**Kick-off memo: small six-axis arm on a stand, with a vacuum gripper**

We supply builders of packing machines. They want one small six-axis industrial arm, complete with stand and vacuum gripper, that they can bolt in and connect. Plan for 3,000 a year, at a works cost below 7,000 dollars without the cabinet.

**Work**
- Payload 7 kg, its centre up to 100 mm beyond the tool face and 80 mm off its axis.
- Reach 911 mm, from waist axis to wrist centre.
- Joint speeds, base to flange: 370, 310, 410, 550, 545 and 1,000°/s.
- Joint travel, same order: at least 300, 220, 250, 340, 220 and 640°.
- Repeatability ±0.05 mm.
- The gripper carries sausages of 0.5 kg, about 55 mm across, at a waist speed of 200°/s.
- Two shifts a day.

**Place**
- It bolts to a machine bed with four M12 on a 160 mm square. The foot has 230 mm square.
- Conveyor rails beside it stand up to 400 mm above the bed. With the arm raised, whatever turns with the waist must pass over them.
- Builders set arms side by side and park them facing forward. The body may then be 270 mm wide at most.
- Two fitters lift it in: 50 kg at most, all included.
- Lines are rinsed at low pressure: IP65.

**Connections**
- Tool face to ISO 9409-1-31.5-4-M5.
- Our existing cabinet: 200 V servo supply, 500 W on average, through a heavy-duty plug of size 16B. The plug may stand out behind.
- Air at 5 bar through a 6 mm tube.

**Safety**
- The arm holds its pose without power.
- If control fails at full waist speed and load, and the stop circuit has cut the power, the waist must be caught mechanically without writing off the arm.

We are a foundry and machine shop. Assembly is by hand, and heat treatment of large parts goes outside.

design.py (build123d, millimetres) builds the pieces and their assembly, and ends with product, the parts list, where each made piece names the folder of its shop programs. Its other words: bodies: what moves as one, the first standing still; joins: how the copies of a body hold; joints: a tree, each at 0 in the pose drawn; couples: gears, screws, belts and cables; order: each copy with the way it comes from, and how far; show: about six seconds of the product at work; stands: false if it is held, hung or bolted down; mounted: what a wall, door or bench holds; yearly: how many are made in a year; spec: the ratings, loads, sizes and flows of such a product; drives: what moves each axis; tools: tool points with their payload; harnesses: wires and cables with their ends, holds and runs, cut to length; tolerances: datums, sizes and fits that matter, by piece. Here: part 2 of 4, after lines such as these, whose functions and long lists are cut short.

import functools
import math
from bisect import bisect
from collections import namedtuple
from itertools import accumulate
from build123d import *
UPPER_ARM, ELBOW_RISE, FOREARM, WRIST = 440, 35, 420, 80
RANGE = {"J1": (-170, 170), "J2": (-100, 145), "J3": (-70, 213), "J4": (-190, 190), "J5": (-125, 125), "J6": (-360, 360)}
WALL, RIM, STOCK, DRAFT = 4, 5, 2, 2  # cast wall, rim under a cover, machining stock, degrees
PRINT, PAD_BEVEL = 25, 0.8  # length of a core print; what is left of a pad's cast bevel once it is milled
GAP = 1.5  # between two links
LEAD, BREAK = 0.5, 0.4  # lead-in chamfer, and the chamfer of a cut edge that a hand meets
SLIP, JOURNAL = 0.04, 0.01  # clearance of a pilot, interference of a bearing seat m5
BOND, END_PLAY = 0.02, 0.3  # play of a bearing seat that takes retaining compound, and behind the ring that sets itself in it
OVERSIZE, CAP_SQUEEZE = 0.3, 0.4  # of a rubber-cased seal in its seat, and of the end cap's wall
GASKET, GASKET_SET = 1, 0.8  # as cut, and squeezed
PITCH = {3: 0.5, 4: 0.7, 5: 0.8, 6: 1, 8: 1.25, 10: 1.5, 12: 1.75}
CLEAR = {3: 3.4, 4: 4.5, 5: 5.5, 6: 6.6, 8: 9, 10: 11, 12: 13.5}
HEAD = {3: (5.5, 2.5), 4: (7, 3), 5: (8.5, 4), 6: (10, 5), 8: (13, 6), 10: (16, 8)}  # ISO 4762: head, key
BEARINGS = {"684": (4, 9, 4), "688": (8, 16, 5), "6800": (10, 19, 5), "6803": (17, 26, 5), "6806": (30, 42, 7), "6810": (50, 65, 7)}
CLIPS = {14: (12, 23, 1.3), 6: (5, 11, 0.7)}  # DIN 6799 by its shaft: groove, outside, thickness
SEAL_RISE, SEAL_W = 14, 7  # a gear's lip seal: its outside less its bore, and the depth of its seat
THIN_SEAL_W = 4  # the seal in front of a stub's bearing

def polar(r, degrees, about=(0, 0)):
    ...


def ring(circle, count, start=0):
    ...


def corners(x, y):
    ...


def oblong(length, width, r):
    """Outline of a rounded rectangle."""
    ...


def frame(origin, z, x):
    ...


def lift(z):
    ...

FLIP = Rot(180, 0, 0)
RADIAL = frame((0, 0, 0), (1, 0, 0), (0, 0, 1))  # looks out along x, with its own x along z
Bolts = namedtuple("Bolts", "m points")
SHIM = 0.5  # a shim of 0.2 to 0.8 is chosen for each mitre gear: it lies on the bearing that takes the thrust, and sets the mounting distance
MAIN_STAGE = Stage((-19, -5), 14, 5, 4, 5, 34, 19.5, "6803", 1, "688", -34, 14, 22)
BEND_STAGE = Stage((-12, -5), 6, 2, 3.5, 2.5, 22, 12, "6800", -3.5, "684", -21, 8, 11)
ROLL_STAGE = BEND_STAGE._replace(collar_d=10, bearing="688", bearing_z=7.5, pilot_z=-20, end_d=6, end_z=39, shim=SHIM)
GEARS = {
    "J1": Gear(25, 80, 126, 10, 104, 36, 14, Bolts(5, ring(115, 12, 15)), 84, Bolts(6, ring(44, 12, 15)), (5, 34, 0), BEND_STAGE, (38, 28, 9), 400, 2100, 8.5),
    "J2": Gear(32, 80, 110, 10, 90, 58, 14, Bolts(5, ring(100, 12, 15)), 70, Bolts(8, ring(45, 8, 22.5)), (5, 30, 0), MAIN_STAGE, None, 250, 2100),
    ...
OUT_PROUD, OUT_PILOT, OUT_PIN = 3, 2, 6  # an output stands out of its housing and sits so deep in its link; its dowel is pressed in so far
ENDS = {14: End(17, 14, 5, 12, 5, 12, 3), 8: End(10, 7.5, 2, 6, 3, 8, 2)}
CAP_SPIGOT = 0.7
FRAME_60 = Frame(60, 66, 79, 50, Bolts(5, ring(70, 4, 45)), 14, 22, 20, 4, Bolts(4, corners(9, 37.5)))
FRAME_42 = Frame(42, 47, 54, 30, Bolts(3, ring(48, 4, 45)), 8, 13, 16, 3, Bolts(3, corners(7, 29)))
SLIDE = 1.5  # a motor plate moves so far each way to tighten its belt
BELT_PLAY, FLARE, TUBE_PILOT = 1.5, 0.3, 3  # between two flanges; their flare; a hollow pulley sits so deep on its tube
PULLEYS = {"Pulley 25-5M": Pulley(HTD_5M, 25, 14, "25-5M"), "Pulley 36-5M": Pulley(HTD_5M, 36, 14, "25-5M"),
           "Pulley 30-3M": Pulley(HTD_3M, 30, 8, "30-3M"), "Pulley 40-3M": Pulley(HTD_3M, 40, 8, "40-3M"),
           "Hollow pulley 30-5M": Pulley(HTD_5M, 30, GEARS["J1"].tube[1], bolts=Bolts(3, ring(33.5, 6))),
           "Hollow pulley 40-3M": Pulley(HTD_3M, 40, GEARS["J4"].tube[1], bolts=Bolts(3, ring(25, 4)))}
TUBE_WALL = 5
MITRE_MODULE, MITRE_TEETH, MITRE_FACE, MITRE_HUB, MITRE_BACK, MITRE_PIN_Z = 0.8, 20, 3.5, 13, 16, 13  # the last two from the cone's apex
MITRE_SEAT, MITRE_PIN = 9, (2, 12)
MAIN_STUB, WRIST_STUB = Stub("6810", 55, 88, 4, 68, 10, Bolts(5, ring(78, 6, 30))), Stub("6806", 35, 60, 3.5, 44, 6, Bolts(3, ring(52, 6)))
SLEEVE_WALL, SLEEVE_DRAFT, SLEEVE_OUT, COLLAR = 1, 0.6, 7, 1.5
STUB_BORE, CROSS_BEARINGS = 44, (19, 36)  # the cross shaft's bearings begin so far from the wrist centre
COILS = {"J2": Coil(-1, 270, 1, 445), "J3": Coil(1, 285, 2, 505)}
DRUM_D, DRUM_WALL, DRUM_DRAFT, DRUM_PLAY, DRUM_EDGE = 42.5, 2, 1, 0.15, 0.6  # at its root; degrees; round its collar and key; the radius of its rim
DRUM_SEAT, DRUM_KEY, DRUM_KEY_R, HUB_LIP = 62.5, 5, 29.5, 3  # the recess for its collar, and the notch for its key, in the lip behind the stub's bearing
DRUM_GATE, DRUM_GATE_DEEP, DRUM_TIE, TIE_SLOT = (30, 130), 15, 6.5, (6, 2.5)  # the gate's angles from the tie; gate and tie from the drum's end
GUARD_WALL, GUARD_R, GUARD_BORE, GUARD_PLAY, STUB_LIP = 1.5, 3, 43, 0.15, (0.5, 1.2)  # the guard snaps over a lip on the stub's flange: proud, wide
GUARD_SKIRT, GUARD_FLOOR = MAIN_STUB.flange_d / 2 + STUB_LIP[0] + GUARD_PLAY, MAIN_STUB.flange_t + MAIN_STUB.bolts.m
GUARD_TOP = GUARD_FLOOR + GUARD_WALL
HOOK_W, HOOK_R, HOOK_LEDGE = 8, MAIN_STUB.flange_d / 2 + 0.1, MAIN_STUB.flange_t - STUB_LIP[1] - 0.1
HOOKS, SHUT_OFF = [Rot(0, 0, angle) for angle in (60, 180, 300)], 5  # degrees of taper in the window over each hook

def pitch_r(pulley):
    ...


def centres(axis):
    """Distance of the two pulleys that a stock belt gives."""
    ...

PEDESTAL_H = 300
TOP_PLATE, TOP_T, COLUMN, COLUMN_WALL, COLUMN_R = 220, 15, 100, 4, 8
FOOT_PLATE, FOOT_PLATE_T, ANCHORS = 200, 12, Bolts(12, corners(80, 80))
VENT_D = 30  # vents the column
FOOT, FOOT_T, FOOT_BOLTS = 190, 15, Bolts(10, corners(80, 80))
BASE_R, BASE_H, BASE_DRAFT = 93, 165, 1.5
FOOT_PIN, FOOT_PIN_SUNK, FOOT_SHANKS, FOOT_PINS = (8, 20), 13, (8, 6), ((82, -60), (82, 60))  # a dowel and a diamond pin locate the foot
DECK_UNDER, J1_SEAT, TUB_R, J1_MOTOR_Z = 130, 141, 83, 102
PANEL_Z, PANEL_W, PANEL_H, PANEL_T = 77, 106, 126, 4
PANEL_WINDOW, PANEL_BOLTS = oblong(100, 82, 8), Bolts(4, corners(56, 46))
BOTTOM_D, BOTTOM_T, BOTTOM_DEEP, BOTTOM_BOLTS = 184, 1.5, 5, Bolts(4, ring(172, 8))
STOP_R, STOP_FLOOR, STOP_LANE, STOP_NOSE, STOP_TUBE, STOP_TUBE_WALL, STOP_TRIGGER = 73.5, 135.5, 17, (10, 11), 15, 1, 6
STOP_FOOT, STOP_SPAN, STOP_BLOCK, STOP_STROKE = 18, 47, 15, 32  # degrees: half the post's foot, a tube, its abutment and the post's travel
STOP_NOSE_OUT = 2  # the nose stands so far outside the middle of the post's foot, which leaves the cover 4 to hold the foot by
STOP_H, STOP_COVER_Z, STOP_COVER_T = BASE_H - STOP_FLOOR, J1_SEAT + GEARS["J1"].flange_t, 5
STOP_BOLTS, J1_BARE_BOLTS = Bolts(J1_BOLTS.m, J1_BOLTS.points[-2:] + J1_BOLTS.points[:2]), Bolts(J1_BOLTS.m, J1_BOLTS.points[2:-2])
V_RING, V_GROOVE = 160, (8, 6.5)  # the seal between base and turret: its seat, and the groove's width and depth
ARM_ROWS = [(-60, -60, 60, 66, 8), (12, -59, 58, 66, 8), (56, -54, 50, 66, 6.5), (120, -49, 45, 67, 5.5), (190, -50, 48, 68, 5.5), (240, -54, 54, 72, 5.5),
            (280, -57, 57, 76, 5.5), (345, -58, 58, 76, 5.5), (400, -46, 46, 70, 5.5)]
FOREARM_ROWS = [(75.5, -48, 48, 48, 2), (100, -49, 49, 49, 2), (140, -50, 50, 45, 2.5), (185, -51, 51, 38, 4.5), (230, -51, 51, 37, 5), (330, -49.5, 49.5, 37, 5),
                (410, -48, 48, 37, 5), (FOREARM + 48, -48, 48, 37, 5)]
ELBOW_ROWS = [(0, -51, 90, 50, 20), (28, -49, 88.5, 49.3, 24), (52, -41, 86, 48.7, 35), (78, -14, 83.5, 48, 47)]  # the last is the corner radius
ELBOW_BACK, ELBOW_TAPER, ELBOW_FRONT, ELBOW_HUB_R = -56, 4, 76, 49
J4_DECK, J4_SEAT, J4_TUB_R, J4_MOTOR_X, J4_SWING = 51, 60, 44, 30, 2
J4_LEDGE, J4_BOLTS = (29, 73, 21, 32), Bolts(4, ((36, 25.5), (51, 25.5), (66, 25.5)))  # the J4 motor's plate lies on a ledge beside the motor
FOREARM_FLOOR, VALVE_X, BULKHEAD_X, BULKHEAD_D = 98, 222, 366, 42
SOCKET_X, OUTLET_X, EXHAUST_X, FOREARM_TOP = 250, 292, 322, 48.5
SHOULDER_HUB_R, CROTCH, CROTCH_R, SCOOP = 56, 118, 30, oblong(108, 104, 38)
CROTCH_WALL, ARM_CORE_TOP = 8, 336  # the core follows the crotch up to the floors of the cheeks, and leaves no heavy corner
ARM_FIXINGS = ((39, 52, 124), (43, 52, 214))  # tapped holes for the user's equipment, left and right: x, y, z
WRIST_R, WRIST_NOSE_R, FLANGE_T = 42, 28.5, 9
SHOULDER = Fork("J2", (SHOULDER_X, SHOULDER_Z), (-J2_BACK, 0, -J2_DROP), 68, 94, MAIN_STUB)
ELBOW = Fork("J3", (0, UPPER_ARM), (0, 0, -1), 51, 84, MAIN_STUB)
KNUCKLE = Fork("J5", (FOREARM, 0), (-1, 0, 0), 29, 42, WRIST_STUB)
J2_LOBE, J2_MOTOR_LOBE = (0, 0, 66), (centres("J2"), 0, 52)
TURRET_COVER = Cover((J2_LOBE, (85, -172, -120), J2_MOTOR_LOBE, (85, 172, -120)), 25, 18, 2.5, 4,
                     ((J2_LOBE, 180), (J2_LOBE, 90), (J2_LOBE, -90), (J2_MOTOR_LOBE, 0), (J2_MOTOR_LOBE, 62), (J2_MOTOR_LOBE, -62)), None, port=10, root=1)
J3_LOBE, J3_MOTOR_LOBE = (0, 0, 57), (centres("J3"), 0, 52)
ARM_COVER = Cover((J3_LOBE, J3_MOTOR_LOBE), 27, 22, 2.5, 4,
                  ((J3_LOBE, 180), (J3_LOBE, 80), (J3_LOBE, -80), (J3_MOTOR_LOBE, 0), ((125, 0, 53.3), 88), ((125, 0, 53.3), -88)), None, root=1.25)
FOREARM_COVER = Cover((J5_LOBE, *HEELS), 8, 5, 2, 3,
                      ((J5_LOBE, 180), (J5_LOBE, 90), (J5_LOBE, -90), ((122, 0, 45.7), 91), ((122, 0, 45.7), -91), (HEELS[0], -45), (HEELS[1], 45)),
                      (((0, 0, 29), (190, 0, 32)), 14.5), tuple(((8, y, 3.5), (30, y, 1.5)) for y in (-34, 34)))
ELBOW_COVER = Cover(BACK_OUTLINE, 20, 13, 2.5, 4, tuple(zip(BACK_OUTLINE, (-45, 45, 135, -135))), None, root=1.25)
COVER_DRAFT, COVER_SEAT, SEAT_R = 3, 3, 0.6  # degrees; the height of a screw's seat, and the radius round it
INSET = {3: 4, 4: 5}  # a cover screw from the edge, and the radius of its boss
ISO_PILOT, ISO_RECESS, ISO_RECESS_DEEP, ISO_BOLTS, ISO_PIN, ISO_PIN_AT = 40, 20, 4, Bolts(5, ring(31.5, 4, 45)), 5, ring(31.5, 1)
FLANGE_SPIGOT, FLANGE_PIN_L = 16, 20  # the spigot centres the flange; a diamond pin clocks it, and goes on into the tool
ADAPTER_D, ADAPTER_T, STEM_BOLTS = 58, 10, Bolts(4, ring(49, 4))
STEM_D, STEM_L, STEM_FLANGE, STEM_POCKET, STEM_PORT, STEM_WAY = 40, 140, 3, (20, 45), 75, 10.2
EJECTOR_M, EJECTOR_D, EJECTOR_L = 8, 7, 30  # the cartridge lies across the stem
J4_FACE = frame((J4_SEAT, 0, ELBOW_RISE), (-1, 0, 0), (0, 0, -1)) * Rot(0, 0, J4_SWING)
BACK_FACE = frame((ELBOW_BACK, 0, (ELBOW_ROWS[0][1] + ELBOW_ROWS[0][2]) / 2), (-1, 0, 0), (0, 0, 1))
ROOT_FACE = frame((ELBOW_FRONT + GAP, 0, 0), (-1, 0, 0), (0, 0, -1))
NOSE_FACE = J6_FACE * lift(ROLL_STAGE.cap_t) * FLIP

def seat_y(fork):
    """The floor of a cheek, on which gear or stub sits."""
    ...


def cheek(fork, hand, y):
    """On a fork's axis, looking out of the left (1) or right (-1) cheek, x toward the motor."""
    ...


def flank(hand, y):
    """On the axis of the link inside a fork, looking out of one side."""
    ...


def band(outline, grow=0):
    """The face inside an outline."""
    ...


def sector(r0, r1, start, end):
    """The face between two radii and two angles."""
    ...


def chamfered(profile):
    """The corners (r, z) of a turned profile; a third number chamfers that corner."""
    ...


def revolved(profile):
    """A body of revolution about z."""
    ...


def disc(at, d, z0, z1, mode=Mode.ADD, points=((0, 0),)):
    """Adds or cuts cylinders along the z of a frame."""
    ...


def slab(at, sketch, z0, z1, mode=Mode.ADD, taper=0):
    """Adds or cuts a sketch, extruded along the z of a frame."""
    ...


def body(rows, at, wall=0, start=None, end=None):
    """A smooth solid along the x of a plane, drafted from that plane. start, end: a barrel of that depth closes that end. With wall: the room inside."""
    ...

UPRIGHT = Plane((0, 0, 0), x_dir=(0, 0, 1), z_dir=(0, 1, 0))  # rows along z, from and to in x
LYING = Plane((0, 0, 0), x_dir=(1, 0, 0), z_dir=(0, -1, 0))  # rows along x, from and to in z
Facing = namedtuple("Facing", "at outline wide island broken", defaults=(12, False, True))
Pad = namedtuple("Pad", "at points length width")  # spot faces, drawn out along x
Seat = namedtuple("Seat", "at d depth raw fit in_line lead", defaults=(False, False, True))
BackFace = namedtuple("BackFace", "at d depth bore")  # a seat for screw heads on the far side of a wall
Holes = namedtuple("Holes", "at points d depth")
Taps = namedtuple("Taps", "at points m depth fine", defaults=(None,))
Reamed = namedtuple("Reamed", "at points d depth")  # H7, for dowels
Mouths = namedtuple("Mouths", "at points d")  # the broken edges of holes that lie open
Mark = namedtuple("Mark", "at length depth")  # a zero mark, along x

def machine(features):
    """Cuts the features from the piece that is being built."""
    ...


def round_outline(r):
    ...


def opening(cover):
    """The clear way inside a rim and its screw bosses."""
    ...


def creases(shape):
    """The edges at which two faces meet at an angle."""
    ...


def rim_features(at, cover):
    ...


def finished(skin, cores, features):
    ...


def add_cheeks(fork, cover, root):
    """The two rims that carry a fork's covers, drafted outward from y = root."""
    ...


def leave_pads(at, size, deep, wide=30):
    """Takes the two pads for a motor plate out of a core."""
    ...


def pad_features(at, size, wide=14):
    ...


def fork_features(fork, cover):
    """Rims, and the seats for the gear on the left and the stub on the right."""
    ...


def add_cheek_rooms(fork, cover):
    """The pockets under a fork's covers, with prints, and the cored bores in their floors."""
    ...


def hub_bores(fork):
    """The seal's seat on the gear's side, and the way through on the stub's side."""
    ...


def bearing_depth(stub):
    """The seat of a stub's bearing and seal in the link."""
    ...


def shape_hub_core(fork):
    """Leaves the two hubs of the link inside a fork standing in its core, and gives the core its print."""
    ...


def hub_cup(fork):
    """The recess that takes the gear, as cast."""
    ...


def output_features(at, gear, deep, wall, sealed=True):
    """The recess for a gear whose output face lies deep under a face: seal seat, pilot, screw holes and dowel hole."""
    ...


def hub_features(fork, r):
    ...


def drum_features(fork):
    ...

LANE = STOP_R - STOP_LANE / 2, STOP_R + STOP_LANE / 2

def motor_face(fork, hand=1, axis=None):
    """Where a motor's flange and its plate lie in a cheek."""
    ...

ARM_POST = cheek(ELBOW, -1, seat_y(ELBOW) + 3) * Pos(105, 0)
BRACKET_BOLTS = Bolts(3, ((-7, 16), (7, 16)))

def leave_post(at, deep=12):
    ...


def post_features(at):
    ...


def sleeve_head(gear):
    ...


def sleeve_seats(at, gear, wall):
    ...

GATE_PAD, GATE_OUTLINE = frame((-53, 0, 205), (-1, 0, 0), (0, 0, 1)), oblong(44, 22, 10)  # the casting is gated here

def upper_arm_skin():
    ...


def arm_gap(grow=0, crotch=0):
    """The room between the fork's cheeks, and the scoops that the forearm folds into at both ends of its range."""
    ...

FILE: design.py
def upper_arm_cores():
    with BuildPart() as core:
        add(body(ARM_ROWS[:-1], UPRIGHT, WALL, start=60))
        split(bisect_by=Plane.XY.offset(ARM_CORE_TOP), keep=Keep.BOTTOM)
        add(arm_gap(WALL, CROTCH_WALL), mode=Mode.SUBTRACT)
        shape_hub_core(SHOULDER)
        for hand in (1, -1):
            slab(cheek(ELBOW, hand, 0), band(ARM_COVER.outline), ELBOW.half + GAP + 2 * WALL, ELBOW.rim, Mode.SUBTRACT)
        with BuildPart():
            add_cheek_rooms(ELBOW, ARM_COVER)
        leave_pads(motor_face(ELBOW), FRAME_60, 14)
        leave_post(ARM_POST, 20)
        for at in ARM_FIXING_FACES:
            disc(at, 13, -11, 5, Mode.SUBTRACT)
    return [arm_gap(), core.part, hub_cup(SHOULDER)]


ARM_FIXING_FACES = [frame((x, hand * y, z), (1, 0, 0), (0, 0, 1)) for x, y, z in ARM_FIXINGS for hand in (1, -1)]


def upper_arm_features():
    fixings = [f for at in ARM_FIXING_FACES for f in (Pad(at, ((0, 0),), 0, 10), Taps(at, ((0, 0),), 4, 7), Mouths(at, ((0, 0),), 4))]
    return [*hub_features(SHOULDER, SHOULDER_HUB_R), *drum_features(SHOULDER), *fork_features(ELBOW, ARM_COVER), *pad_features(motor_face(ELBOW), FRAME_60), *post_features(ARM_POST), *fixings,
            Facing(GATE_PAD, GATE_OUTLINE, broken=False), Mark(frame((0, ARM_ROWS[2][3], J2_LOBE[2]), (0, 1, 0), (0, 0, 1)), 10, 0.8),
            Mark(frame((J3_LOBE[2] + 1, ELBOW.half, UPPER_ARM), (1, 0, 0), (0, 1, 0)), 10, 1.5)]


def make_upper_arm():
    return finished(upper_arm_skin(), upper_arm_cores(), upper_arm_features())


# ---------------------------------------------------------------- elbow housing
def elbow_body(wall=0):
    """Square at the elbow axis, round where the forearm begins, and tapered to the rear cover."""
    with BuildPart() as shell:
        sections = [frame((x, 0, (low + high) / 2), (1, 0, 0), (0, 0, 1)) * band(oblong(high - low, 2 * half, r), -wall) for x, low, high, half, r in ELBOW_ROWS]
        loft(sections)
        extrude(-sections[0].face(), STOCK - ELBOW_BACK - 3.5 * wall, taper=ELBOW_TAPER)
    return shell.part


def elbow_housing_skin():
    y = ELBOW.half + STOCK
    with BuildPart() as skin:
        add(elbow_body())
        add(flank(1, 0) * revolved([(0, -y - 1.5), (ELBOW_HUB_R, -y), (ELBOW_HUB_R, y), (0, y + 1.5)]))
    return skin.part


LEDGE_FACE = J4_FACE * lift(J4_SEAT - J4_MOTOR_X - FRAME_42.plate_t)
ELBOW_POST = BACK_FACE * Pos(53, -15)  # carries a cable anchor
LEDGE_TAPS = Taps(LEDGE_FACE, J4_BOLTS.points, J4_BOLTS.m, 8.5)


def elbow_housing_cores():
    with BuildPart() as core:
        add(elbow_body(WALL))
        split(bisect_by=Plane.YZ.offset(J4_DECK), keep=Keep.BOTTOM)
        shape_hub_core(ELBOW)
        slab(BACK_FACE, opening(ELBOW_COVER), -12.5, PRINT)
        disc(flank(1, 0), 2 * ELBOW_HUB_R - 3, ELBOW.half - SEAL_W - WALL - 0.5, ELBOW.half + 5, Mode.SUBTRACT)
        disc(J4_FACE, 45, -5, 10)
        disc(J4_FACE, 2 * J4_TUB_R, J4_SEAT - ELBOW_FRONT - PRINT, -STOCK)
        x0, x1, y, _ = J4_LEDGE
        slab(LEDGE_FACE * Pos((x0 + x1) / 2, y + 20), band(oblong(x1 - x0, 40, 9)), -25, 1, Mode.SUBTRACT)
        slab(ELBOW_POST * Pos(4, 0), band(oblong(16, 17, 3)), -10, STOCK, Mode.SUBTRACT)
    return [core.part, hub_cup(ELBOW)]


def elbow_housing_features():
    gear, front, (x0, x1, _, y) = GEARS["J4"], J4_FACE * FLIP, J4_LEDGE
    return [*hub_features(ELBOW, ELBOW_HUB_R), *drum_features(ELBOW),
            Facing(front * lift(ELBOW_FRONT - J4_SEAT), round_outline(50), broken=False), Seat(front * lift(STOCK), gear.flange_d, STOCK, 45, True, lead=False),
            Taps(front, gear.bolts.points, 4, J4_SEAT - J4_DECK + 1.5), *rim_features(BACK_FACE, ELBOW_COVER), Pad(LEDGE_FACE, (((x0 + x1) / 2, y - 9.7),), x1 - x0 - 12, 20),
            Pad(ELBOW_POST, ((0, 0),), 0, 20), Taps(ELBOW_POST, ANCHOR_BOLTS.points, ANCHOR_BOLTS.m, 6),
            Mark(flank(1, ELBOW_ROWS[-1][3]) * Pos(J3_LOBE[2], 0), 7, 3), Mark(frame((ELBOW_FRONT, ELBOW_ROWS[-1][3], ELBOW_RISE), (0, 1, 0), (-1, 0, 0)), 8, 1)]


def make_elbow_housing():
    return finished(elbow_housing_skin(), elbow_housing_cores(), [*elbow_housing_features(), LEDGE_TAPS])


# ---------------------------------------------------------------- forearm
def forearm_skin():
    with BuildPart() as skin:
        add(body(FOREARM_ROWS, LYING, end=48))
        add_cheeks(KNUCKLE, FOREARM_COVER, 20)
    return skin.part


BULKHEAD = RADIAL * lift(BULKHEAD_X)  # through a capped hole here, a long straight driver reaches the screws of the J4 output
BULKHEAD_HOLE = Holes(BULKHEAD * lift(10), ((0, 0),), BULKHEAD_D, 18)


def wrist_gap(grow=0):
    """The room between the forearm's cheeks, in which the wrist swings to both ends of its range."""
    swing = math.radians(RANGE["J5"][1])
    apex, lean = -(GEARS["J6"].body_d / 2 + GAP + grow) / math.sin(swing), 70 / math.tan(swing)
    with BuildPart() as gap:
        with BuildSketch(Plane.XZ.shift_origin((FOREARM, 0, 0))) as side:
            Polygon((apex, 0), (apex + lean, -70), (70, -70), (70, 70), (apex + lean, 70), align=None)
            fillet(side.vertices().sort_by_distance((0, 0, 0))[0], 34 - grow)
        extrude(amount=KNUCKLE.half + GAP + grow, both=True)
        if not grow:
            disc(BULKHEAD, BULKHEAD_D + 6, -10, 1, Mode.SUBTRACT)
    return gap.part


VALVE_FACE = motor_face(KNUCKLE) * Pos(FOREARM - centres("J5") - VALVE_X, 0)
FOREARM_POST = motor_face(KNUCKLE, -1) * Pos(FOREARM - centres("J5") - VALVE_X, 0)
FOREARM_PADS = [motor_face(KNUCKLE), motor_face(KNUCKLE, -1, "J6"), VALVE_FACE, FOREARM_POST]
FOREARM_DECK, DECK_PORTS = lift(FOREARM_TOP), ((SOCKET_X, 0), (OUTLET_X, 0), (EXHAUST_X, 0))


def forearm_cores():
    gear, deep = GEARS["J4"], J4_SEAT + GEARS["J4"].length - ELBOW_FRONT - GAP
    with BuildPart() as core:
        add(body(FOREARM_ROWS[:-1], LYING, WALL))
        split(bisect_by=Plane.YZ.offset(ELBOW_FRONT + GAP + SEAL_W + RIM), keep=Keep.TOP)
        disc(RADIAL, gear.body_d + 2 + 2 * RIM, ELBOW_FRONT, FOREARM_FLOOR + 1, Mode.SUBTRACT)
        disc(ROOT_FACE, gear.pin[0] + 2 * WALL, -deep - OUT_PIN - 3.5, 0, Mode.SUBTRACT, [gear.pin[1:]])  # a boss behind the dowel
        for hand in (1, -1):
            slab(cheek(KNUCKLE, hand, 0), band(FOREARM_COVER.outline, 1), 26, KNUCKLE.rim, Mode.SUBTRACT)
            slab(cheek(KNUCKLE, hand, 0), opening(FOREARM_COVER), 24, KNUCKLE.rim + PRINT)
        add(wrist_gap(WALL), mode=Mode.SUBTRACT)
        disc(BULKHEAD, BULKHEAD_D + 2 * WALL, -7, 10, Mode.SUBTRACT)
        disc(BULKHEAD, BULKHEAD_D - 2 * STOCK, -8, -2)
        for hand, boss, bore in ((1, 90, GEARS["J5"].body_d), (-1, 66, WRIST_STUB.pilot)):
            disc(cheek(KNUCKLE, hand, 0), boss, KNUCKLE.half, seat_y(KNUCKLE) + 1, Mode.SUBTRACT)
            disc(cheek(KNUCKLE, hand, 0), bore - 2 * STOCK, KNUCKLE.half + GAP, KNUCKLE.rim)
        for at in FOREARM_PADS:
            leave_pads(at, FRAME_42, 11)
        disc(ROOT_FACE, gear.body_d + 2 - 2 * STOCK, OUT_PILOT + 1 - deep, PRINT)
        disc(ROOT_FACE, 18, -30, 0)
        disc(ROOT_FACE, 2 * FOREARM_ROWS[0][3] + 8, STOCK, PRINT)
        disc(FOREARM_DECK, 26, -6, 5, Mode.SUBTRACT, DECK_PORTS)
    return [wrist_gap(), core.part]


def forearm_features():
    gear, deep = GEARS["J4"], J4_SEAT + GEARS["J4"].length - ELBOW_FRONT - GAP
    wall, out = FOREARM_FLOOR - J4_SEAT - gear.length, ROOT_FACE * lift(-deep)
    return [*fork_features(KNUCKLE, FOREARM_COVER), *(f for at in FOREARM_PADS for f in pad_features(at, FRAME_42)),
            Facing(ROOT_FACE, round_outline(48), 18, broken=False), *output_features(ROOT_FACE, gear, deep, wall), *sleeve_seats(out, gear, wall), BackFace(out, 40, wall, sleeve_head(gear)),
            Pad(FOREARM_DECK, DECK_PORTS, 0, 20), Taps(FOREARM_DECK, DECK_PORTS[:1], 12, 9, 1), Taps(FOREARM_DECK, DECK_PORTS[1:], 10, 9, 1),
            Mark(frame((ELBOW_FRONT + GAP, FOREARM_ROWS[0][3], 0), (0, 1, 0), (1, 0, 0)), 8, 1),
            Mark(frame((FOREARM, KNUCKLE.half, FOREARM_ROWS[-1][2] - 2), (0, 0, 1), (0, 1, 0)), 5, 2.5)]


def make_forearm():
    return finished(forearm_skin(), forearm_cores(), [*forearm_features(), BULKHEAD_HOLE])


# ---------------------------------------------------------------- wrist housing
def wrist_housing_skin():
    with BuildPart() as skin:
        with BuildSketch(Plane.XY):
            with BuildLine():
                y = KNUCKLE.half + STOCK
                Polyline((WRIST_R - 2.5, y), (0, y), (0, -y), (WRIST_R - 2.5, -y))
                ThreePointArc((WRIST_R - 2.5, -y), (WRIST_R + 1, 0), (WRIST_R - 2.5, y))
            make_face()
        revolve(axis=Axis.Y)
        add(NOSE_FACE * revolved([(0, -30), (WRIST_NOSE_R, -30), (WRIST_NOSE_R, STOCK - 0.5), (0, STOCK + 1)]))
    return skin.part


def wrist_housing_cores():
    with BuildPart() as core:
        disc(flank(1, 0), 2 * (WRIST_R - WALL - 1), WALL + 1 - KNUCKLE.half, KNUCKLE.half - WALL - 1)
        disc(NOSE_FACE, 2 * WRIST_NOSE_R + 20, -12, 0, Mode.SUBTRACT)
        shape_hub_core(KNUCKLE)
        disc(NOSE_FACE, ROLL_STAGE.hub_d - 2 * STOCK, -20, PRINT)
    return [core.part, hub_cup(KNUCKLE)]


# Grease inlet and outlet of the mitre gears; their mesh is seen through the first
WRIST_PORTS = Taps(frame((0, 0, 2.5 - WRIST_R), (0, 0, -1), (1, 0, 0)), ((7, 7), (-7, 7)), 6, 6)


def wrist_housing_features():
    return [*hub_features(KNUCKLE, WRIST_R), Facing(NOSE_FACE, round_outline(WRIST_NOSE_R), 20), Seat(NOSE_FACE, ROLL_STAGE.hub_d, 14, ROLL_STAGE.hub_d - 2 * STOCK, True),
            Holes(NOSE_FACE, ((0, 0),), 18.5, 27), Taps(NOSE_FACE, GEARS["J6"].bolts.points, 3, 7), Pad(WRIST_PORTS.at, WRIST_PORTS.points, 0, 10), WRIST_PORTS,
            Mark(frame((0, KNUCKLE.half, WRIST_R - 3), (0, 1, 0), (0, 0, 1)), 4, 4)]


def make_wrist_housing():
    return finished(wrist_housing_skin(), wrist_housing_cores(), wrist_housing_features())


# ================================================================ turned pieces
def turned(profile, features=()):
    with BuildPart() as piece:
        add(revolved(profile))
        if features:
            machine(features)
    return piece.part


def mouth_d(gear):
    """The bore of a gear that takes its input cap."""
    return round(2.54 * gear.size) + (6 if gear.flange_d > gear.body_d else 5)


def cap_profile(gear):
    s, r = gear.stage, (mouth_d(gear) - SLIP) / 2
    _, outer, wide = BEARINGS[s.bearing]
    end = s.bearing_z + wide + s.shim
    top, hub_r = end + 1, (s.hub_d - SLIP) / 2
    boss = [(hub_r, s.cap_t), (hub_r, top, LEAD)] if top > s.cap_t else []
    seat, lip, floor = (outer + BOND) / 2, outer / 2 - 1, end + END_PLAY
    return [(seat, -s.spigot, LEAD), (r, -s.spigot, 0.3), (r, 0), (gear.flange_d / 2, 0), (gear.flange_d / 2, s.cap_t, 0.3), *boss, (lip, top), (lip, floor), (seat, floor)]


Gland = namedtuple("Gland", "cord z0 z1 deep")  # for an O-ring: its cord; the groove from, to and deep
O_GROOVE = Gland(1.5, -2.6, -0.6, 1.25)
BODY_GROOVE = Gland(1, -4.2, -2.8, 0.75)  # on a gear's body: shallow, as it lies over the teeth, and clear of the seat of the cap
J4_O_RING = 56  # the bore of the ring in the face by which the J4 gear lies on its deck


def pilot_groove(d, at=Pos(), groove=O_GROOVE):
    """For the O-ring of a pilot, under the flange at that frame."""
    (_, z0, z1, deep), r = groove, d / 2
    add(at * revolved([(r - deep, z0), (r, z0), (r, z1), (r - deep, z1)]), mode=Mode.SUBTRACT)


def grease_ports(gear):
    """Inlet and outlet for the grease of a gear in a fork."""
    return Taps(lift(gear.stage.cap_t), ring(mouth_d(gear) - 10, 2, 90), 4, gear.stage.cap_t + gear.stage.spigot + 1.5)


def cap_features(gear):
    return [Holes(lift(gear.stage.cap_t), gear.bolts.points, CLEAR[gear.bolts.m], gear.stage.cap_t + 0.5), *[grease_ports(gear)] * (gear.stage is not ROLL_STAGE)]


def make_input_cap(gear):
    with BuildPart() as piece:
        add(revolved(cap_profile(gear)))
        pilot_groove(mouth_d(gear))
        if gear.stage is ROLL_STAGE:  # its hub shuts the grease room of the wrist
            pilot_groove(gear.stage.hub_d, lift(gear.stage.cap_t) * FLIP)
        machine(cap_features(gear))
    return piece.part


def shaft_end(d, z):
    """The corners of a profile from the shoulder for a pulley to the shaft's end at z."""
    r = (d - SLIP / 2) / 2
    return [(r, z - ENDS[d].length), (r, z, LEAD), (0, z)]


def end_key(d, z):
    """The floor of the keyway under a pulley, and the key's width and length (DIN 6885 A)."""
    return RADIAL * Pos(z - ENDS[d].length / 2, 0, d / 2 - 0.6 * ENDS[d].key), ENDS[d].key, ENDS[d].key_l

def end_tap(d, z):
    return Taps(lift(z), ((0, 0),), ENDS[d].m, ENDS[d].screw_l - ENDS[d].cap_t + 1)


def keyway(at, width, length):
    slab(at, band((((width - length) / 2, 0, width / 2), ((length - width) / 2, 0, width / 2))), 0, width, Mode.SUBTRACT)


def pin_hole(z):
    """Across a shaft, for the spring pin of a mitre gear."""
    return Holes(RADIAL * Pos(z, 0, ROLL_STAGE.end_d / 2), ((0, 0),), MITRE_PIN[0], ROLL_STAGE.end_d + 0.5)


def shaft_profile(s):
    (pilot, _, pilot_w), journal = BEARINGS[s.pilot], BEARINGS[s.bearing][0]
    pilot, journal = pilot - BOND, journal + (JOURNAL if s is MAIN_STAGE else -BOND)
    hub_r, z, collar = (s.bore - SLIP / 2) / 2, s.pilot_z + pilot_w + s.shim, s.bearing_z
    step = [(pilot / 2 + 1.25, z), (pilot / 2 + 1.25, z + 2), (hub_r, z + 2, LEAD)] if s is MAIN_STAGE else [(hub_r, z, 0.3)]
    end = [(hub_r, s.end_z - MITRE_SEAT), (hub_r, s.end_z, LEAD), (0, s.end_z)] if s is ROLL_STAGE else shaft_end(s.end_d, s.end_z)
    return [(0, s.pilot_z), (pilot / 2, s.pilot_z, 0.3), (pilot / 2, z), *step, (hub_r, s.wave[1]), (s.collar_d / 2, s.wave[1]), (s.collar_d / 2, collar), (journal / 2, collar),
            (journal / 2, end[0][1], 0.2), *end]


def shaft_keys(s):
    """The keyways under the wave generator and under the pulley."""
    wave = RADIAL * Pos(sum(s.wave) / 2, 0, s.bore / 2 - 0.6 * s.key), s.key, s.wave[1] - s.wave[0] - (2 if s is MAIN_STAGE else 1)
    return [wave] if s is ROLL_STAGE else [wave, end_key(s.end_d, s.end_z)]


def shaft_features(s):
    return [pin_hole(s.end_z - MITRE_SEAT + MITRE_BACK - MITRE_PIN_Z) if s is ROLL_STAGE else end_tap(s.end_d, s.end_z)]


def clip_groove(s):
    """The groove for the clip that takes a wave generator's thrust: from, to, and its diameter."""
    d, _, thick = CLIPS[s.bore]
    return s.wave[0] - thick - 0.15, s.wave[0] - 0.1, d


def make_input_shaft(s):
    z0, z1, d = clip_groove(s)
    with BuildPart() as piece:
        add(revolved(shaft_profile(s)))
        add(revolved([(d / 2, z0), (s.bore, z0), (s.bore, z1), (d / 2, z1)]), mode=Mode.SUBTRACT)
        for key in shaft_keys(s):
            keyway(*key)
        machine(shaft_features(s))
    return piece.part


CROSS_FROM, CROSS_TO, CROSS_BEARING = MITRE_BACK - MITRE_SEAT, seat_y(KNUCKLE) + GEARS["J5"].flange_t + BEND_STAGE.end_z, "6800"
CROSS_PROFILE = [(0, CROSS_FROM), (3 - SLIP / 4, CROSS_FROM, LEAD), (3 - SLIP / 4, MITRE_BACK), (6, MITRE_BACK), (6, CROSS_BEARINGS[0] - SHIM),
                 (5 - BOND / 2, CROSS_BEARINGS[0] - SHIM), (5 - BOND / 2, CROSS_TO - ENDS[8].length, 0.2), *shaft_end(8, CROSS_TO)]
CROSS_KEY, CROSS_HOLES = end_key(8, CROSS_TO), [pin_hole(MITRE_PIN_Z), end_tap(8, CROSS_TO)]


def make_cross_shaft():
    with BuildPart() as piece:
        add(revolved(CROSS_PROFILE))
        keyway(*CROSS_KEY)
        machine(CROSS_HOLES)
    return piece.part


def journal_z(stub):
    """Where a stub's bearing begins."""
    return -stub.wall - GAP - bearing_depth(stub)


def stub_profile(stub):
    """The bearing floats on the journal, and the seal runs on the step behind it."""
    (bore, _, wide), z, pilot = BEARINGS[stub.bearing], journal_z(stub), (stub.pilot - SLIP) / 2
    outside = [((bore - BOND) / 2, z, LEAD), ((bore - BOND) / 2, z + wide + 0.8), (stub.seal / 2, z + wide + 0.8, 1), (stub.seal / 2, 0.5 - stub.wall), (pilot, 0.5 - stub.wall, LEAD),
               (pilot, 0), (stub.flange_d / 2, 0), (stub.flange_d / 2, stub.flange_t, LEAD)]
    if stub is MAIN_STUB:  # hollow for the cable drum, with a lip for the coil guard
        r, under = stub.flange_d / 2, stub.flange_t - STUB_LIP[1]
        lip = [(r, under), (r + STUB_LIP[0], under), (r + STUB_LIP[0], stub.flange_t, LEAD)]
        return [(STUB_BORE / 2, z, 1), *outside[:-1], *lip, (STUB_BORE / 2 + 9, stub.flange_t), (STUB_BORE / 2, stub.flange_t - 9)]
    (inner, outer), seat = (y - seat_y(KNUCKLE) for y in CROSS_BEARINGS), (BEARINGS[CROSS_BEARING][1] + BOND) / 2
    return [(seat, z, LEAD), *outside, (13, stub.flange_t), (13, outer + 5, LEAD), (seat, outer + 5, LEAD), (seat, outer), (seat - 1, outer), (seat - 1, inner + 5), (seat, inner + 5)]


def stub_features(stub):
    return [Holes(lift(stub.flange_t), stub.bolts.points, CLEAR[stub.bolts.m], stub.flange_t + 0.5)]


def make_stub(stub):
    with BuildPart() as piece:
        add(revolved(stub_profile(stub)))
        pilot_groove(stub.pilot)
        machine(stub_features(stub))
    return piece.part


def tube_pulley(gear):
    return next(pulley for pulley in PULLEYS.values() if pulley.bore == gear.tube[1])


def sleeve_profile(gear):
    """Lines a hollow gear, so that the harness doesn't touch its fast input tube or pulley; its collar is caught between the gear and the link."""
    head, r, z, top = sleeve_head(gear) / 2 - 0.15, gear.tube[1] / 2 - 0.4, -gear.length - 0.1, gear.tube[2] - TUBE_PILOT + pulley_length(tube_pulley(gear)) + SLEEVE_OUT
    tip, collar, under = r - (top - z) * math.tan(math.radians(SLEEVE_DRAFT)), head + COLLAR / 2, z - COLLAR + 0.2
    mouth = z - 2 * gear.out.m + 1
    return [(r - SLEEVE_WALL, mouth, LEAD), (head - 0.15, mouth, LEAD), (head, under), (collar, under), (collar, z), (r, z), (tip, top), (tip - SLEEVE_WALL, top, LEAD)]


def make_sleeve(gear):
    return turned(sleeve_profile(gear))


def drum_length(fork):
    """From the shoulder of the stub's bearing to just under the cheek's cover."""
    cover = TURRET_COVER if fork is SHOULDER else ARM_COVER
    return fork.rim + GASKET_SET + cover.high - cover.wall - GAP - fork.half + bearing_depth(fork.stub)


def drum_r(z):
    return DRUM_D / 2 - z * math.tan(math.radians(DRUM_DRAFT))


def drum_waist(fork):
    """The narrowest place of the bore, just under the gate."""
    z = drum_length(fork) - DRUM_GATE_DEEP - DRUM_WALL
    return drum_r(z) - DRUM_WALL, z


def tie_slot(fork, reach):
    """The tie goes through this slot, round the bundle and over the drum's rim."""
    with BuildPart() as slot:
        with BuildSketch(Plane.YZ.offset(DRUM_D / 4)):
            with Locations((0, drum_length(fork) - 2 * DRUM_TIE)):
                SlotOverall(*TIE_SLOT)
        extrude(amount=reach)
    return slot.part


def make_cable_drum(fork):
    """It turns with the link, and carries the harness through the stub and out by a gate; the harness then winds on it like a clock spring.

    Its collar is caught behind the outer ring of the stub's bearing, and its key lies in a notch of the link."""
    top, pilot, collar, dish = drum_length(fork), hub_bores(fork)[1] / 2 - DRUM_PLAY, DRUM_SEAT / 2 - DRUM_PLAY, DRUM_WALL - HUB_LIP
    waist, root, rim = drum_waist(fork), drum_r(dish), pilot - COLLAR
    mouth = waist[0] + drum_r(waist[1]) - drum_r(top)
    with BuildPart() as gate:
        slab(Pos(), sector(DRUM_D / 4, DRUM_D, *sorted(COILS[fork.axis].hand * angle for angle in DRUM_GATE)), top - DRUM_GATE_DEEP, top + 1)
        draft(gate.faces().filter_by(GeomType.PLANE).filter_by(Plane.XY, reverse=True), Plane.XY.offset(top - DRUM_TIE), -COVER_DRAFT)
        fillet(gate.edges().group_by(Axis.Z)[0].filter_by(GeomType.LINE), DRUM_TIE)
    with BuildPart() as piece:
        with BuildSketch(Plane.XZ) as half:
            Polygon(*chamfered([(root - DRUM_WALL, -HUB_LIP), (pilot, -HUB_LIP, LEAD), (pilot, -COLLAR), (collar, -COLLAR), (collar, -0.1), (rim, -0.1), (rim - 1, dish), (root, dish),
                                (drum_r(top), top), (mouth, top), waist]), align=None)
            for corner, r in (((root - DRUM_WALL, -HUB_LIP), 1.5 * DRUM_WALL), ((root, dish), DRUM_WALL / 2), ((rim - 1, dish), DRUM_WALL / 2)):
                fillet(half.vertices().sort_by_distance(corner)[0], r)
        revolve(axis=Axis.Z)
        add(gate.part, mode=Mode.SUBTRACT)
        fillet(piece.edges().group_by(Axis.Z)[-1].filter_by(GeomType.LINE), DRUM_WALL)
        fillet([edge for edge in creases(piece.part) if edge.center().Z > waist[1]], DRUM_EDGE)
        disc(Pos(DRUM_KEY_R, 0), DRUM_KEY - 2 * DRUM_PLAY, -HUB_LIP, -COLLAR)
        add(tie_slot(fork, DRUM_D), mode=Mode.SUBTRACT)
    return piece.part


def guard_windows():
    """Over each hook of the guard, the mould reaches through the floor to form its ledge."""
    top, inner, half = GUARD_TOP + 1, HOOK_R - 0.3, HOOK_W / 2 + 0.2
    flare = (top - HOOK_LEDGE) * math.tan(math.radians(SHUT_OFF))
    with BuildPart() as window:
        with BuildSketch(Plane.XZ):
            Polygon((inner, HOOK_LEDGE), (GUARD_SKIRT + 0.1, HOOK_LEDGE), (GUARD_SKIRT + 0.25, top), (inner - flare, top), align=None)
        revolve(axis=Axis.Z)
        with BuildSketch(Plane.YZ):
            Polygon((-half, HOOK_LEDGE), (half, HOOK_LEDGE), (half + flare, top), (-half - flare, top), align=None)
        extrude(amount=2 * GUARD_SKIRT, mode=Mode.INTERSECT)
    return [at * window.part for at in HOOKS]


def make_coil_guard():
    """A smooth floor for the clock spring, on the heads of the stub's screws; three hooks snap under the lip of the flange."""
    outer = GUARD_SKIRT + GUARD_WALL
    with BuildPart() as hook:
        with BuildSketch(Plane.XZ):
            Polygon((GUARD_SKIRT, GAP), (outer, GAP), (outer, HOOK_LEDGE), (HOOK_R, HOOK_LEDGE), (HOOK_R, HOOK_LEDGE - 0.25), align=None)
        revolve(axis=Axis.Z)
        Box(2 * outer, HOOK_W, GUARD_TOP, align=(Align.MIN, Align.CENTER, Align.MIN), mode=Mode.INTERSECT)
    with BuildPart() as piece:
        with BuildSketch(Plane.XZ) as half:
            Polygon(*chamfered([(GUARD_BORE / 2, GUARD_FLOOR), (GUARD_SKIRT, GUARD_FLOOR), (GUARD_SKIRT, GAP), (outer + (GUARD_TOP - GAP) * math.tan(math.radians(DRUM_DRAFT)), GAP),
                                (outer, GUARD_TOP), (GUARD_BORE / 2, GUARD_TOP, BREAK)]), align=None)
            for corner, r in (((GUARD_SKIRT, GUARD_FLOOR), GUARD_R - GUARD_WALL), ((outer, GUARD_TOP), GUARD_R)):
                fillet(half.vertices().sort_by_distance(corner)[0], r)
        revolve(axis=Axis.Z)
        add([at * hook.part for at in HOOKS])
        add(guard_windows(), mode=Mode.SUBTRACT)
    return piece.part


def make_stop_post():
    with BuildPart() as piece:
        extrude(sector(STOP_R - STOP_TUBE / 2, STOP_R + STOP_TUBE / 2, -STOP_FOOT, STOP_FOOT), STOP_TUBE)
        with BuildSketch(Plane.XY.offset(STOP_TUBE)):
            with Locations((STOP_R + STOP_NOSE_OUT, 0)):
                RectangleRounded(*STOP_NOSE, 1)
        extrude(amount=STOP_H - STOP_TUBE)
    return piece.part


def make_stop_buffer():
    """A crush tube; the cross hole starts the first fold."""
    with BuildPart() as piece:
        with BuildSketch(Plane.XZ):
            with Locations((STOP_R, STOP_TUBE / 2)):
                Rectangle(STOP_TUBE, STOP_TUBE)
                Rectangle(STOP_TUBE - 2 * STOP_TUBE_WALL, STOP_TUBE - 2 * STOP_TUBE_WALL, mode=Mode.SUBTRACT)
        revolve(axis=Axis.Z, revolution_arc=STOP_SPAN)
        disc(Pos(), STOP_TRIGGER, 0, STOP_TUBE, Mode.SUBTRACT, [polar(STOP_R, STOP_SPAN / 2)])
    return piece.part


def tip_r(pulley):
    return pitch_r(pulley) - pulley.tooth.cord


def pulley_length(pulley):
    """Flange and teeth; a hollow pulley has no cap, and longer teeth."""
    return pulley.tooth.flange + pulley.tooth.belt + BELT_PLAY + (0 if pulley.cap else 1)


def pulley_profile(pulley):
    t, r, top, bore = pulley.tooth, tip_r(pulley), pulley_length(pulley), pulley.bore / 2
    pilot = [(bore + SLIP / 4, top, 0.3), (bore + SLIP / 4, 0, 0.2)] if pulley.cap else [
        (bore, top, 0.3), (bore, TUBE_PILOT), (bore + TUBE_WALL + SLIP / 4, TUBE_PILOT), (bore + TUBE_WALL + SLIP / 4, 0, 0.3)]
    return [(r + t.lip, 0), (r + t.lip, t.flange - FLARE), (r, t.flange), (r, top), *pilot]


def pulley_holes(pulley):
    return [Holes(lift(pulley_length(pulley)), pulley.bolts.points, CLEAR[pulley.bolts.m], pulley_length(pulley) - TUBE_PILOT + 0.5)] if pulley.bolts else []


def hub_keyway(bore, key):
    """Width, and depth from the axis."""
    return key + 0.02, bore / 2 + 0.4 * key + 0.2


def make_pulley(pulley):
    t, r = pulley.tooth, tip_r(pulley)
    with BuildPart() as piece:
        add(revolved(pulley_profile(pulley)))
        with BuildSketch(Plane.XY.offset(t.flange)):
            with PolarLocations(r, pulley.teeth, 180 / pulley.teeth):
                SlotOverall(2 * t.depth, t.groove)
        extrude(amount=pulley_length(pulley), mode=Mode.SUBTRACT)
        if pulley.cap:
            wide, deep = hub_keyway(pulley.bore, ENDS[pulley.bore].key)
            Box(deep, wide, pulley_length(pulley), align=(Align.MIN, Align.CENTER, Align.MIN), mode=Mode.SUBTRACT)
        else:
            machine(pulley_holes(pulley))
    return piece.part


def pulley_cap_profile(pulley):
    """The cap holds the pulley on its shaft, and is its second flange."""
    end, r, spigot = ENDS[pulley.bore], tip_r(pulley), pulley.bore / 2 - 0.05
    hole, sink = CLEAR[end.m] / 2, 1.12 * end.m
    return [(hole, -CAP_SPIGOT), (spigot, -CAP_SPIGOT, 0.2), (spigot, 0), (r, 0), (r + pulley.tooth.lip, FLARE), (r + pulley.tooth.lip, end.cap_t, LEAD),
            (sink, end.cap_t), (hole, end.cap_t + hole - sink)]


def make_pulley_cap(pulley):
    return turned(pulley_cap_profile(pulley))


# ---------------------------------------------------------------- tool flange and gripper
FLANGE_PROFILE = [(0, -FLANGE_T - OUT_PILOT), ((FLANGE_SPIGOT - SLIP) / 2, -FLANGE_T - OUT_PILOT, LEAD), ((FLANGE_SPIGOT - SLIP) / 2, -FLANGE_T), (ISO_PILOT / 2, -FLANGE_T),
                  (ISO_PILOT / 2, 0, LEAD), (ISO_RECESS / 2, 0, 0.3), (ISO_RECESS / 2, -ISO_RECESS_DEEP), (0, -ISO_RECESS_DEEP)]
FLANGE_HOLES = [Holes(Pos(), [(x, -y) for x, y in GEARS["J6"].out.points], CLEAR[3], FLANGE_T + 0.5), Taps(Pos(), ISO_BOLTS.points, ISO_BOLTS.m, FLANGE_T + 2),
                Reamed(Pos(), ISO_PIN_AT, ISO_PIN, FLANGE_T + 0.5), Mark(Pos(-ISO_PILOT / 2 - 2, 0), 1.5, 3)]
FLANGE_SINKS = FLANGE_HOLES[0]._replace(d=6, depth=3.5)  # the heads have more room than the shanks; a wider bore would thin the ISO pilot
SPIGOT_R = (ISO_RECESS - SLIP) / 2
ADAPTER_PROFILE = [(0, -3), (SPIGOT_R, -3, LEAD), (SPIGOT_R, 0), (ADAPTER_D / 2, 0, LEAD), (ADAPTER_D / 2, ADAPTER_T, LEAD), (SPIGOT_R, ADAPTER_T), (SPIGOT_R, ADAPTER_T + 3, LEAD), (0, ADAPTER_T + 3)]
ADAPTER_HOLES = [Holes(lift(ADAPTER_T), ISO_BOLTS.points, CLEAR[5], ADAPTER_T + 0.5), Taps(lift(ADAPTER_T), STEM_BOLTS.points, STEM_BOLTS.m, ADAPTER_T + 2)]
ADAPTER_SINKS, ADAPTER_PIN = ADAPTER_HOLES[0]._replace(d=9.5, depth=5.5), Holes(lift(ADAPTER_T), ISO_PIN_AT, ISO_PIN + 0.2, ADAPTER_T + 0.5)
STEM_PROFILE = [(0, STEM_POCKET[1]), (STEM_POCKET[0] / 2, STEM_POCKET[1]), (STEM_POCKET[0] / 2, 0, LEAD), (ADAPTER_D / 2, 0), (ADAPTER_D / 2, STEM_FLANGE, LEAD), (STEM_D / 2, STEM_FLANGE),
                (STEM_D / 2, STEM_L, 4), (STEM_WAY / 2, STEM_L), (STEM_WAY / 2, STEM_PORT - 5), (0, STEM_PORT - 5)]
STEM_SIDE = RADIAL * Pos(STEM_PORT, 0, STEM_D / 2 - 1)
EJECTOR_SIDE = Rot(0, 0, 180) * STEM_SIDE
STEM_PORTS = [Pad(STEM_SIDE, ((0, 0),), 0, 12), Taps(STEM_SIDE, ((0, 0),), 5, 7), Taps(lift(STEM_L), ((0, 0),), 12, 14),
              Pad(EJECTOR_SIDE, ((0, 0),), 0, 12), Taps(EJECTOR_SIDE, ((0, 0),), EJECTOR_M, 7, 1), Holes(EJECTOR_SIDE, ((0, 0),), EJECTOR_D, EJECTOR_L + 0.5),
              Holes(FLIP, STEM_BOLTS.points, CLEAR[STEM_BOLTS.m], STEM_FLANGE + 0.5)]


def make_tool_flange():
    return turned(FLANGE_PROFILE, [*FLANGE_HOLES, FLANGE_SINKS])


def make_gripper_adapter():
    return turned(ADAPTER_PROFILE, [*ADAPTER_HOLES, ADAPTER_SINKS, ADAPTER_PIN])


def make_gripper_stem():
    return turned(STEM_PROFILE, STEM_PORTS)


# ================================================================ sheet and plate
BRACKET_T = 1.5


def pierce(points, d):
    with Locations(*points):
        Circle(d / 2, mode=Mode.SUBTRACT)


def slots(points, length, width):
    with Locations(*points):
        SlotCenterToCenter(length, width, mode=Mode.SUBTRACT)


def plate(blank, thickness, taps=()):
    with BuildPart() as piece:
        extrude(blank, thickness)
        for bolts in taps:
            disc(Pos(), bolts.m, 0, thickness, Mode.SUBTRACT, bolts.points)
    return piece.part


def add_tab(x, way, t, width, length, up):
    """A tab that bends up (1) or down (-1) from a flat which ends at x, running toward way; its inner radius is the thickness."""
    with BuildSketch(Plane((x, 0, t / 2), x_dir=(way, 0, 0), z_dir=(0, -way * up, 0))) as side:
        with BuildLine():
            Polyline((2 * t, 1.5 * t), (2 * t, 1.5 * t + length), (t, 1.5 * t + length), (t, 1.5 * t))
            CenterArc((0, 1.5 * t), t, -90, 90)
            Line((0, t / 2), (0, -t / 2))
            CenterArc((0, 1.5 * t), 2 * t, -90, 90)
        make_face()
    extrude(side.sketch, width / 2, both=True)


def motor_plate_blank(size):
    (x, y), edge = size.ears.points[1], size.ears.m + 1
    with BuildSketch() as blank:
        RectangleRounded(size.side + 2, size.side + 2, 8)
        RectangleRounded(2 * (x + edge + SLIDE), 2 * (y + edge), edge)
        pierce([(0, 0)], size.pilot + 0.4)
        pierce(size.bolts.points, CLEAR[size.bolts.m])
        slots(size.ears.points, 2 * SLIDE, CLEAR[size.ears.m])
    return blank.sketch


def make_motor_plate(size):
    return plate(motor_plate_blank(size), size.plate_t)


J4_TAB = (21, 12, 36)  # the harness is tied to this tab: its root, width and length


def j4_plate_blank():
    edge = J4_LEDGE[3]
    with BuildSketch() as blank:
        with Locations((centres("J4"), (FRAME_42.side / 2 - edge) / 2)):
            RectangleRounded(FRAME_42.side + 2, FRAME_42.side / 2 + edge, 6)
        with Locations((J4_TAB[0], 0)):
            Rectangle(10, J4_TAB[1], align=(Align.MIN, Align.CENTER))
        slots([(x, -y) for x, y in J4_BOLTS.points], 2 * SLIDE, CLEAR[J4_BOLTS.m])
        with Locations((centres("J4"), 0)):
            pierce([(0, 0)], FRAME_42.pilot + 0.4)
            pierce(FRAME_42.bolts.points, CLEAR[3])
    return blank.sketch


def make_j4_motor_plate():
    with BuildPart() as piece:
        extrude(j4_plate_blank(), FRAME_42.plate_t)
        add_tab(J4_TAB[0], -1, FRAME_42.plate_t, *J4_TAB[1:], -1)
    return piece.part


def stop_cover_blank():
    """It reaches out from the gear's flange over the post's foot and the crush tubes, and keeps them in their pocket."""
    end, slot = STOP_FOOT + STOP_SPAN, STOP_NOSE[0] / 2 + 0.5
    with BuildSketch() as blank:
        add(sector(GEARS["J1"].body_d / 2 + 0.5, LANE[1], -end, end))
        add(sector(STOP_R + STOP_NOSE_OUT - slot, TUB_R, -STOP_STROKE - 5, STOP_STROKE + 5), mode=Mode.SUBTRACT)
        fillet(blank.vertices(), 1.5)
        for at in STOP_BOLTS.points:  # notches, open toward the gear
            SlotCenterPoint((0, 0), at, CLEAR[STOP_BOLTS.m], mode=Mode.SUBTRACT)
    return blank.sketch


def make_stop_cover():
    return plate(stop_cover_blank(), STOP_COVER_T)


def cable_bracket_blank():
    with BuildSketch() as blank:
        with Locations((0, 5)):
            RectangleRounded(24, 32, 4)
        pierce(BRACKET_BOLTS.points, CLEAR[3])
        slots([(0, 6), (0, -6)], 6, 3)
    return blank.sketch


def make_cable_bracket():
    return plate(cable_bracket_blank(), BRACKET_T)


def cable_bridge_blank():
    with BuildSketch() as blank:
        RectangleRounded(23, 67, 4)
        pierce(FRAME_42.ears.points, CLEAR[3])
        slots([(0, 6), (0, -6)], 6, 3)
    return blank.sketch


def make_cable_bridge():
    return plate(cable_bridge_blank(), BRACKET_T)


ANCHOR_T, ANCHOR_TAB, ANCHOR_BOLTS, ANCHOR_AT = 3, (-11, 18, 67), Bolts(3, ((0, -4), (0, 4))), (-31.5, 10)


def cable_anchor_blank():
    with BuildSketch() as blank:
        with Locations((ANCHOR_TAB[0], 0)):
            Rectangle(19, ANCHOR_TAB[1], align=(Align.MIN, Align.CENTER))
        fillet(blank.vertices().group_by(Axis.X)[-1], 3)
        pierce(ANCHOR_BOLTS.points, CLEAR[3])
    return blank.sketch


def make_cable_anchor():
    with BuildPart() as piece:
        extrude(cable_anchor_blank(), ANCHOR_T)
        add_tab(ANCHOR_TAB[0], -1, ANCHOR_T, *ANCHOR_TAB[1:], 1)
    return piece.part


# Heavy-duty connector, size 16B: cut-out 82 x 35, holes 103 x 32.
HAN_Y, HAN_CUT, HAN_BOLTS, HAN_H, HOOD_H, GLANDS = -18, (82, 35), Bolts(4, corners(51.5, 16)), 20, 72, ((21, 0), (-21, 0))
BOARD_SIZE, BOARD_T, BOARD_AT, BOARD_BOLTS, BOARD_LIFT = (68, 34), 1.6, (13, 21), Bolts(3, ((30, -13), (-30, 13))), 6
HAN_FLANGE, CABLE_D = 6, 12  # the flange with its own gasket
AIR_INLET, EARTHS_AT, EARTH_WASHER, EARTH_LUG = (-41, 30), ((-27, 24), (-27, 35)), 1.2, 0.8
PANEL_TAPS = [Bolts(4, [*EARTHS_AT, *((x, y + HAN_Y) for x, y in HAN_BOLTS.points)]),
              Bolts(3, [(x + at[0], at[1] - y) for bolts, at in ((BOARD_BOLTS, BOARD_AT), (ANCHOR_BOLTS, ANCHOR_AT)) for x, y in bolts.points]), Bolts(10, [AIR_INLET])]


def connector_plate_blank():
    with BuildSketch() as blank:
        RectangleRounded(PANEL_H, PANEL_W, 6)
        with Locations((0, HAN_Y)):
            RectangleRounded(*HAN_CUT, 2, mode=Mode.SUBTRACT)
        pierce(PANEL_BOLTS.points, CLEAR[4])
    return blank.sketch


def make_connector_plate():
    return plate(connector_plate_blank(), PANEL_T, PANEL_TAPS)


def make_connector_gasket():
    with BuildPart() as piece:
        with BuildSketch():
            RectangleRounded(PANEL_H, PANEL_W, 6)
            add(band(PANEL_WINDOW), mode=Mode.SUBTRACT)
            pierce(PANEL_BOLTS.points, CLEAR[4])
        extrude(amount=GASKET)
    return piece.part


def bottom_plate_blank():
    with BuildSketch() as blank:
        Circle(BOTTOM_D / 2)
        pierce(BOTTOM_BOLTS.points, CLEAR[4])
    return blank.sketch


def make_bottom_plate():
    return plate(bottom_plate_blank(), BOTTOM_T)


def make_bottom_gasket():
    with BuildPart() as piece:
        with BuildSketch():
            Circle(BOTTOM_D / 2)
            Circle(BASE_R - RIM, mode=Mode.SUBTRACT)
            with Locations(*BOTTOM_BOLTS.points):
                Circle(INSET[4])
            pierce(BOTTOM_BOLTS.points, CLEAR[4])
        extrude(amount=GASKET)
    return piece.part


def pedestal_blank(side, holes=()):
    with BuildSketch() as blank:
        RectangleRounded(side, side, 4)
        pierce([(0, 0)], VENT_D)
        if holes:
            pierce(holes, CLEAR[12])
    return blank.sketch


def pedestal_plate(blank, thickness, taps=()):
    with BuildPart() as piece:
        add(plate(blank, thickness, taps))
        chamfer(piece.faces().filter_by(Plane.XY).edges(), BREAK)
    return piece.part


TOP_HOLES = [FOOT_BOLTS, *(Bolts(d, [spot]) for d, spot in zip(FOOT_SHANKS, FOOT_PINS))]


def make_pedestal_top():
    return pedestal_plate(pedestal_blank(TOP_PLATE), TOP_T, TOP_HOLES)


def make_pedestal_foot():
    return pedestal_plate(pedestal_blank(FOOT_PLATE, ANCHORS.points), FOOT_PLATE_T)


COLUMN_L = PEDESTAL_H - TOP_T - FOOT_PLATE_T


def make_pedestal_column():
    with BuildPart() as piece:
        with BuildSketch():
            RectangleRounded(COLUMN, COLUMN, COLUMN_R)
            offset(amount=-COLUMN_WALL, mode=Mode.SUBTRACT)
        extrude(amount=COLUMN_L)
    return piece.part


def make_encoder_board():
    with BuildPart() as piece:
        with BuildSketch():
            Rectangle(*BOARD_SIZE)
            pierce(BOARD_BOLTS.points, 3.2)
        extrude(amount=BOARD_T)
    return piece.part


# ================================================================ bought parts
def hexagon(flats, z0, z1, mode=Mode.ADD, at=Pos()):
    with BuildSketch() as face:
        RegularPolygon(flats / 2, 6, major_radius=False)
    slab(at, face.sketch, z0, z1, mode)


def thread(male, d, z0, z1, points=((0, 0),), pitch=None):
    return [{"male": male, "d": d, "pitch": pitch or PITCH[d], "from": [x, y, z0], "to": [x, y, z1]} for x, y in points]


def make_cap_screw(m, length):
    head, key = HEAD[m]
    with BuildPart() as piece:
        add(revolved([(0, -length), (m / 2, -length, 0.1 * m), (m / 2, 0), (head / 2, 0), (head / 2, m, 0.1 * m), (0, m)]))
        hexagon(key, 0.45 * m, m, Mode.SUBTRACT)
    return piece.part


def make_button_screw(m, length):
    with BuildPart() as piece:
        add(revolved([(0, -length), (m / 2, -length, 0.1 * m), (m / 2, 0), (0.95 * m, 0), (0.95 * m, 0.1 * m), (0.75 * m, 0.35 * m), (0.45 * m, 0.55 * m), (0, 0.55 * m)]))
        hexagon(0.625 * m, 0.2 * m, m, Mode.SUBTRACT)
    return piece.part


def make_sunk_screw(m, length):
    with BuildPart() as piece:
        add(revolved([(0, -length), (m / 2, -length, 0.1 * m), (m / 2, -0.62 * m), (1.12 * m, 0), (0, 0)]))
        hexagon(round(0.6 * m), -0.4 * m, 0, Mode.SUBTRACT)
    return piece.part


def make_set_screw(m, length):
    with BuildPart() as piece:
        add(revolved([(0, -length), (m / 2, -length, 0.12 * m), (m / 2, 0), (0, 0)]))
        hexagon(m / 2, -0.4 * length, 0, Mode.SUBTRACT)
    return piece.part


def make_bearing_ring(name, outer):
    """The inner ring, or the outer ring with balls and seals."""
    bore, outside, wide = BEARINGS[name]
    r = bore / 2 + 0.16 * (outside - bore) + 0.03 * outer
    track = [(r, 0), (r, wide / 3), (r - 0.3, wide / 2), (r, 2 * wide / 3), (r, wide)]
    return turned([*track, (outside / 2, wide, 0.3), (outside / 2, 0, 0.3)] if outer else [*track, (bore / 2, wide, 0.2), (bore / 2, 0, 0.2)])


def make_lip_seal(bore):
    r, outside = bore / 2, (bore + SEAL_RISE + OVERSIZE) / 2
    return turned([(outside, 0), (outside, SEAL_W - 1), (r + 1, SEAL_W - 1), (r - 0.15, 3.5), (r + 0.8, 2), (r + 2.2, 2.5), (r + 2.2, SEAL_W - 2.5), (outside - 1.5, SEAL_W - 2.5), (outside - 1.5, 0)])


def make_thin_seal(bore, seat):
    r, outside = bore / 2, (seat + OVERSIZE) / 2
    return turned([(outside, 0), (outside, THIN_SEAL_W), (r + 0.6, THIN_SEAL_W), (r - 0.15, 2), (r + 0.4, 1), (r + 1.2, 1.2), (r + 1.4, THIN_SEAL_W - 1.2), (outside - 1.2, THIN_SEAL_W - 1.2), (outside - 1.2, 0)])


def make_v_ring():
    """As fitted: stretched by a tenth onto its seat, on the floor of its groove, with its lip pressing on the rim of the base."""
    r, face = (V_RING - OVERSIZE) / 2, V_GROOVE[1] + GAP + 0.15
    return turned([(r, 0), (r + 4, 0), (r + 4, 4), (r + 1.5, 4), (r + 6.5, face - 0.8), (r + 6.5, face), (r + 5.5, face), (r, 5)])


def make_o_ring(bore, cord):
    with BuildPart() as piece:
        Torus((bore + cord) / 2, cord / 2)
    return piece.part


def make_end_cap(d):
    r = d / 2 + CAP_SQUEEZE
    return turned([(0, 0), (r, 0, LEAD), (r, -5, LEAD), (r - 1.5, -5), (r - 1.5, -1.5), (0, -1.5)])


def make_cover_plug():
    """Behind it a key reaches the end of the J2 input shaft."""
    r, wall = TURRET_COVER.port / 2 + 0.1, TURRET_COVER.wall
    return turned([(0, -1), (2.5, -1), (2.5, 1.2), (r + 2, 1.2, 0.8), (r + 2, 0), (r, 0), (r, -wall), (r + 0.5, -wall), (r - 0.3, -wall - 0.8), (0, -wall - 0.8)])

def make_clip(groove, outside, thick):
    with BuildPart() as piece:
        with BuildSketch():
            Circle(outside / 2)
            Circle(groove / 2, mode=Mode.SUBTRACT)
            Rectangle(outside, 0.85 * groove, align=(Align.MIN, Align.CENTER), mode=Mode.SUBTRACT)
        extrude(amount=thick)
    return piece.part


def make_key(width, length):
    with BuildPart() as piece:
        with BuildSketch():
            SlotOverall(length, width)
        extrude(amount=width)
    return piece.part
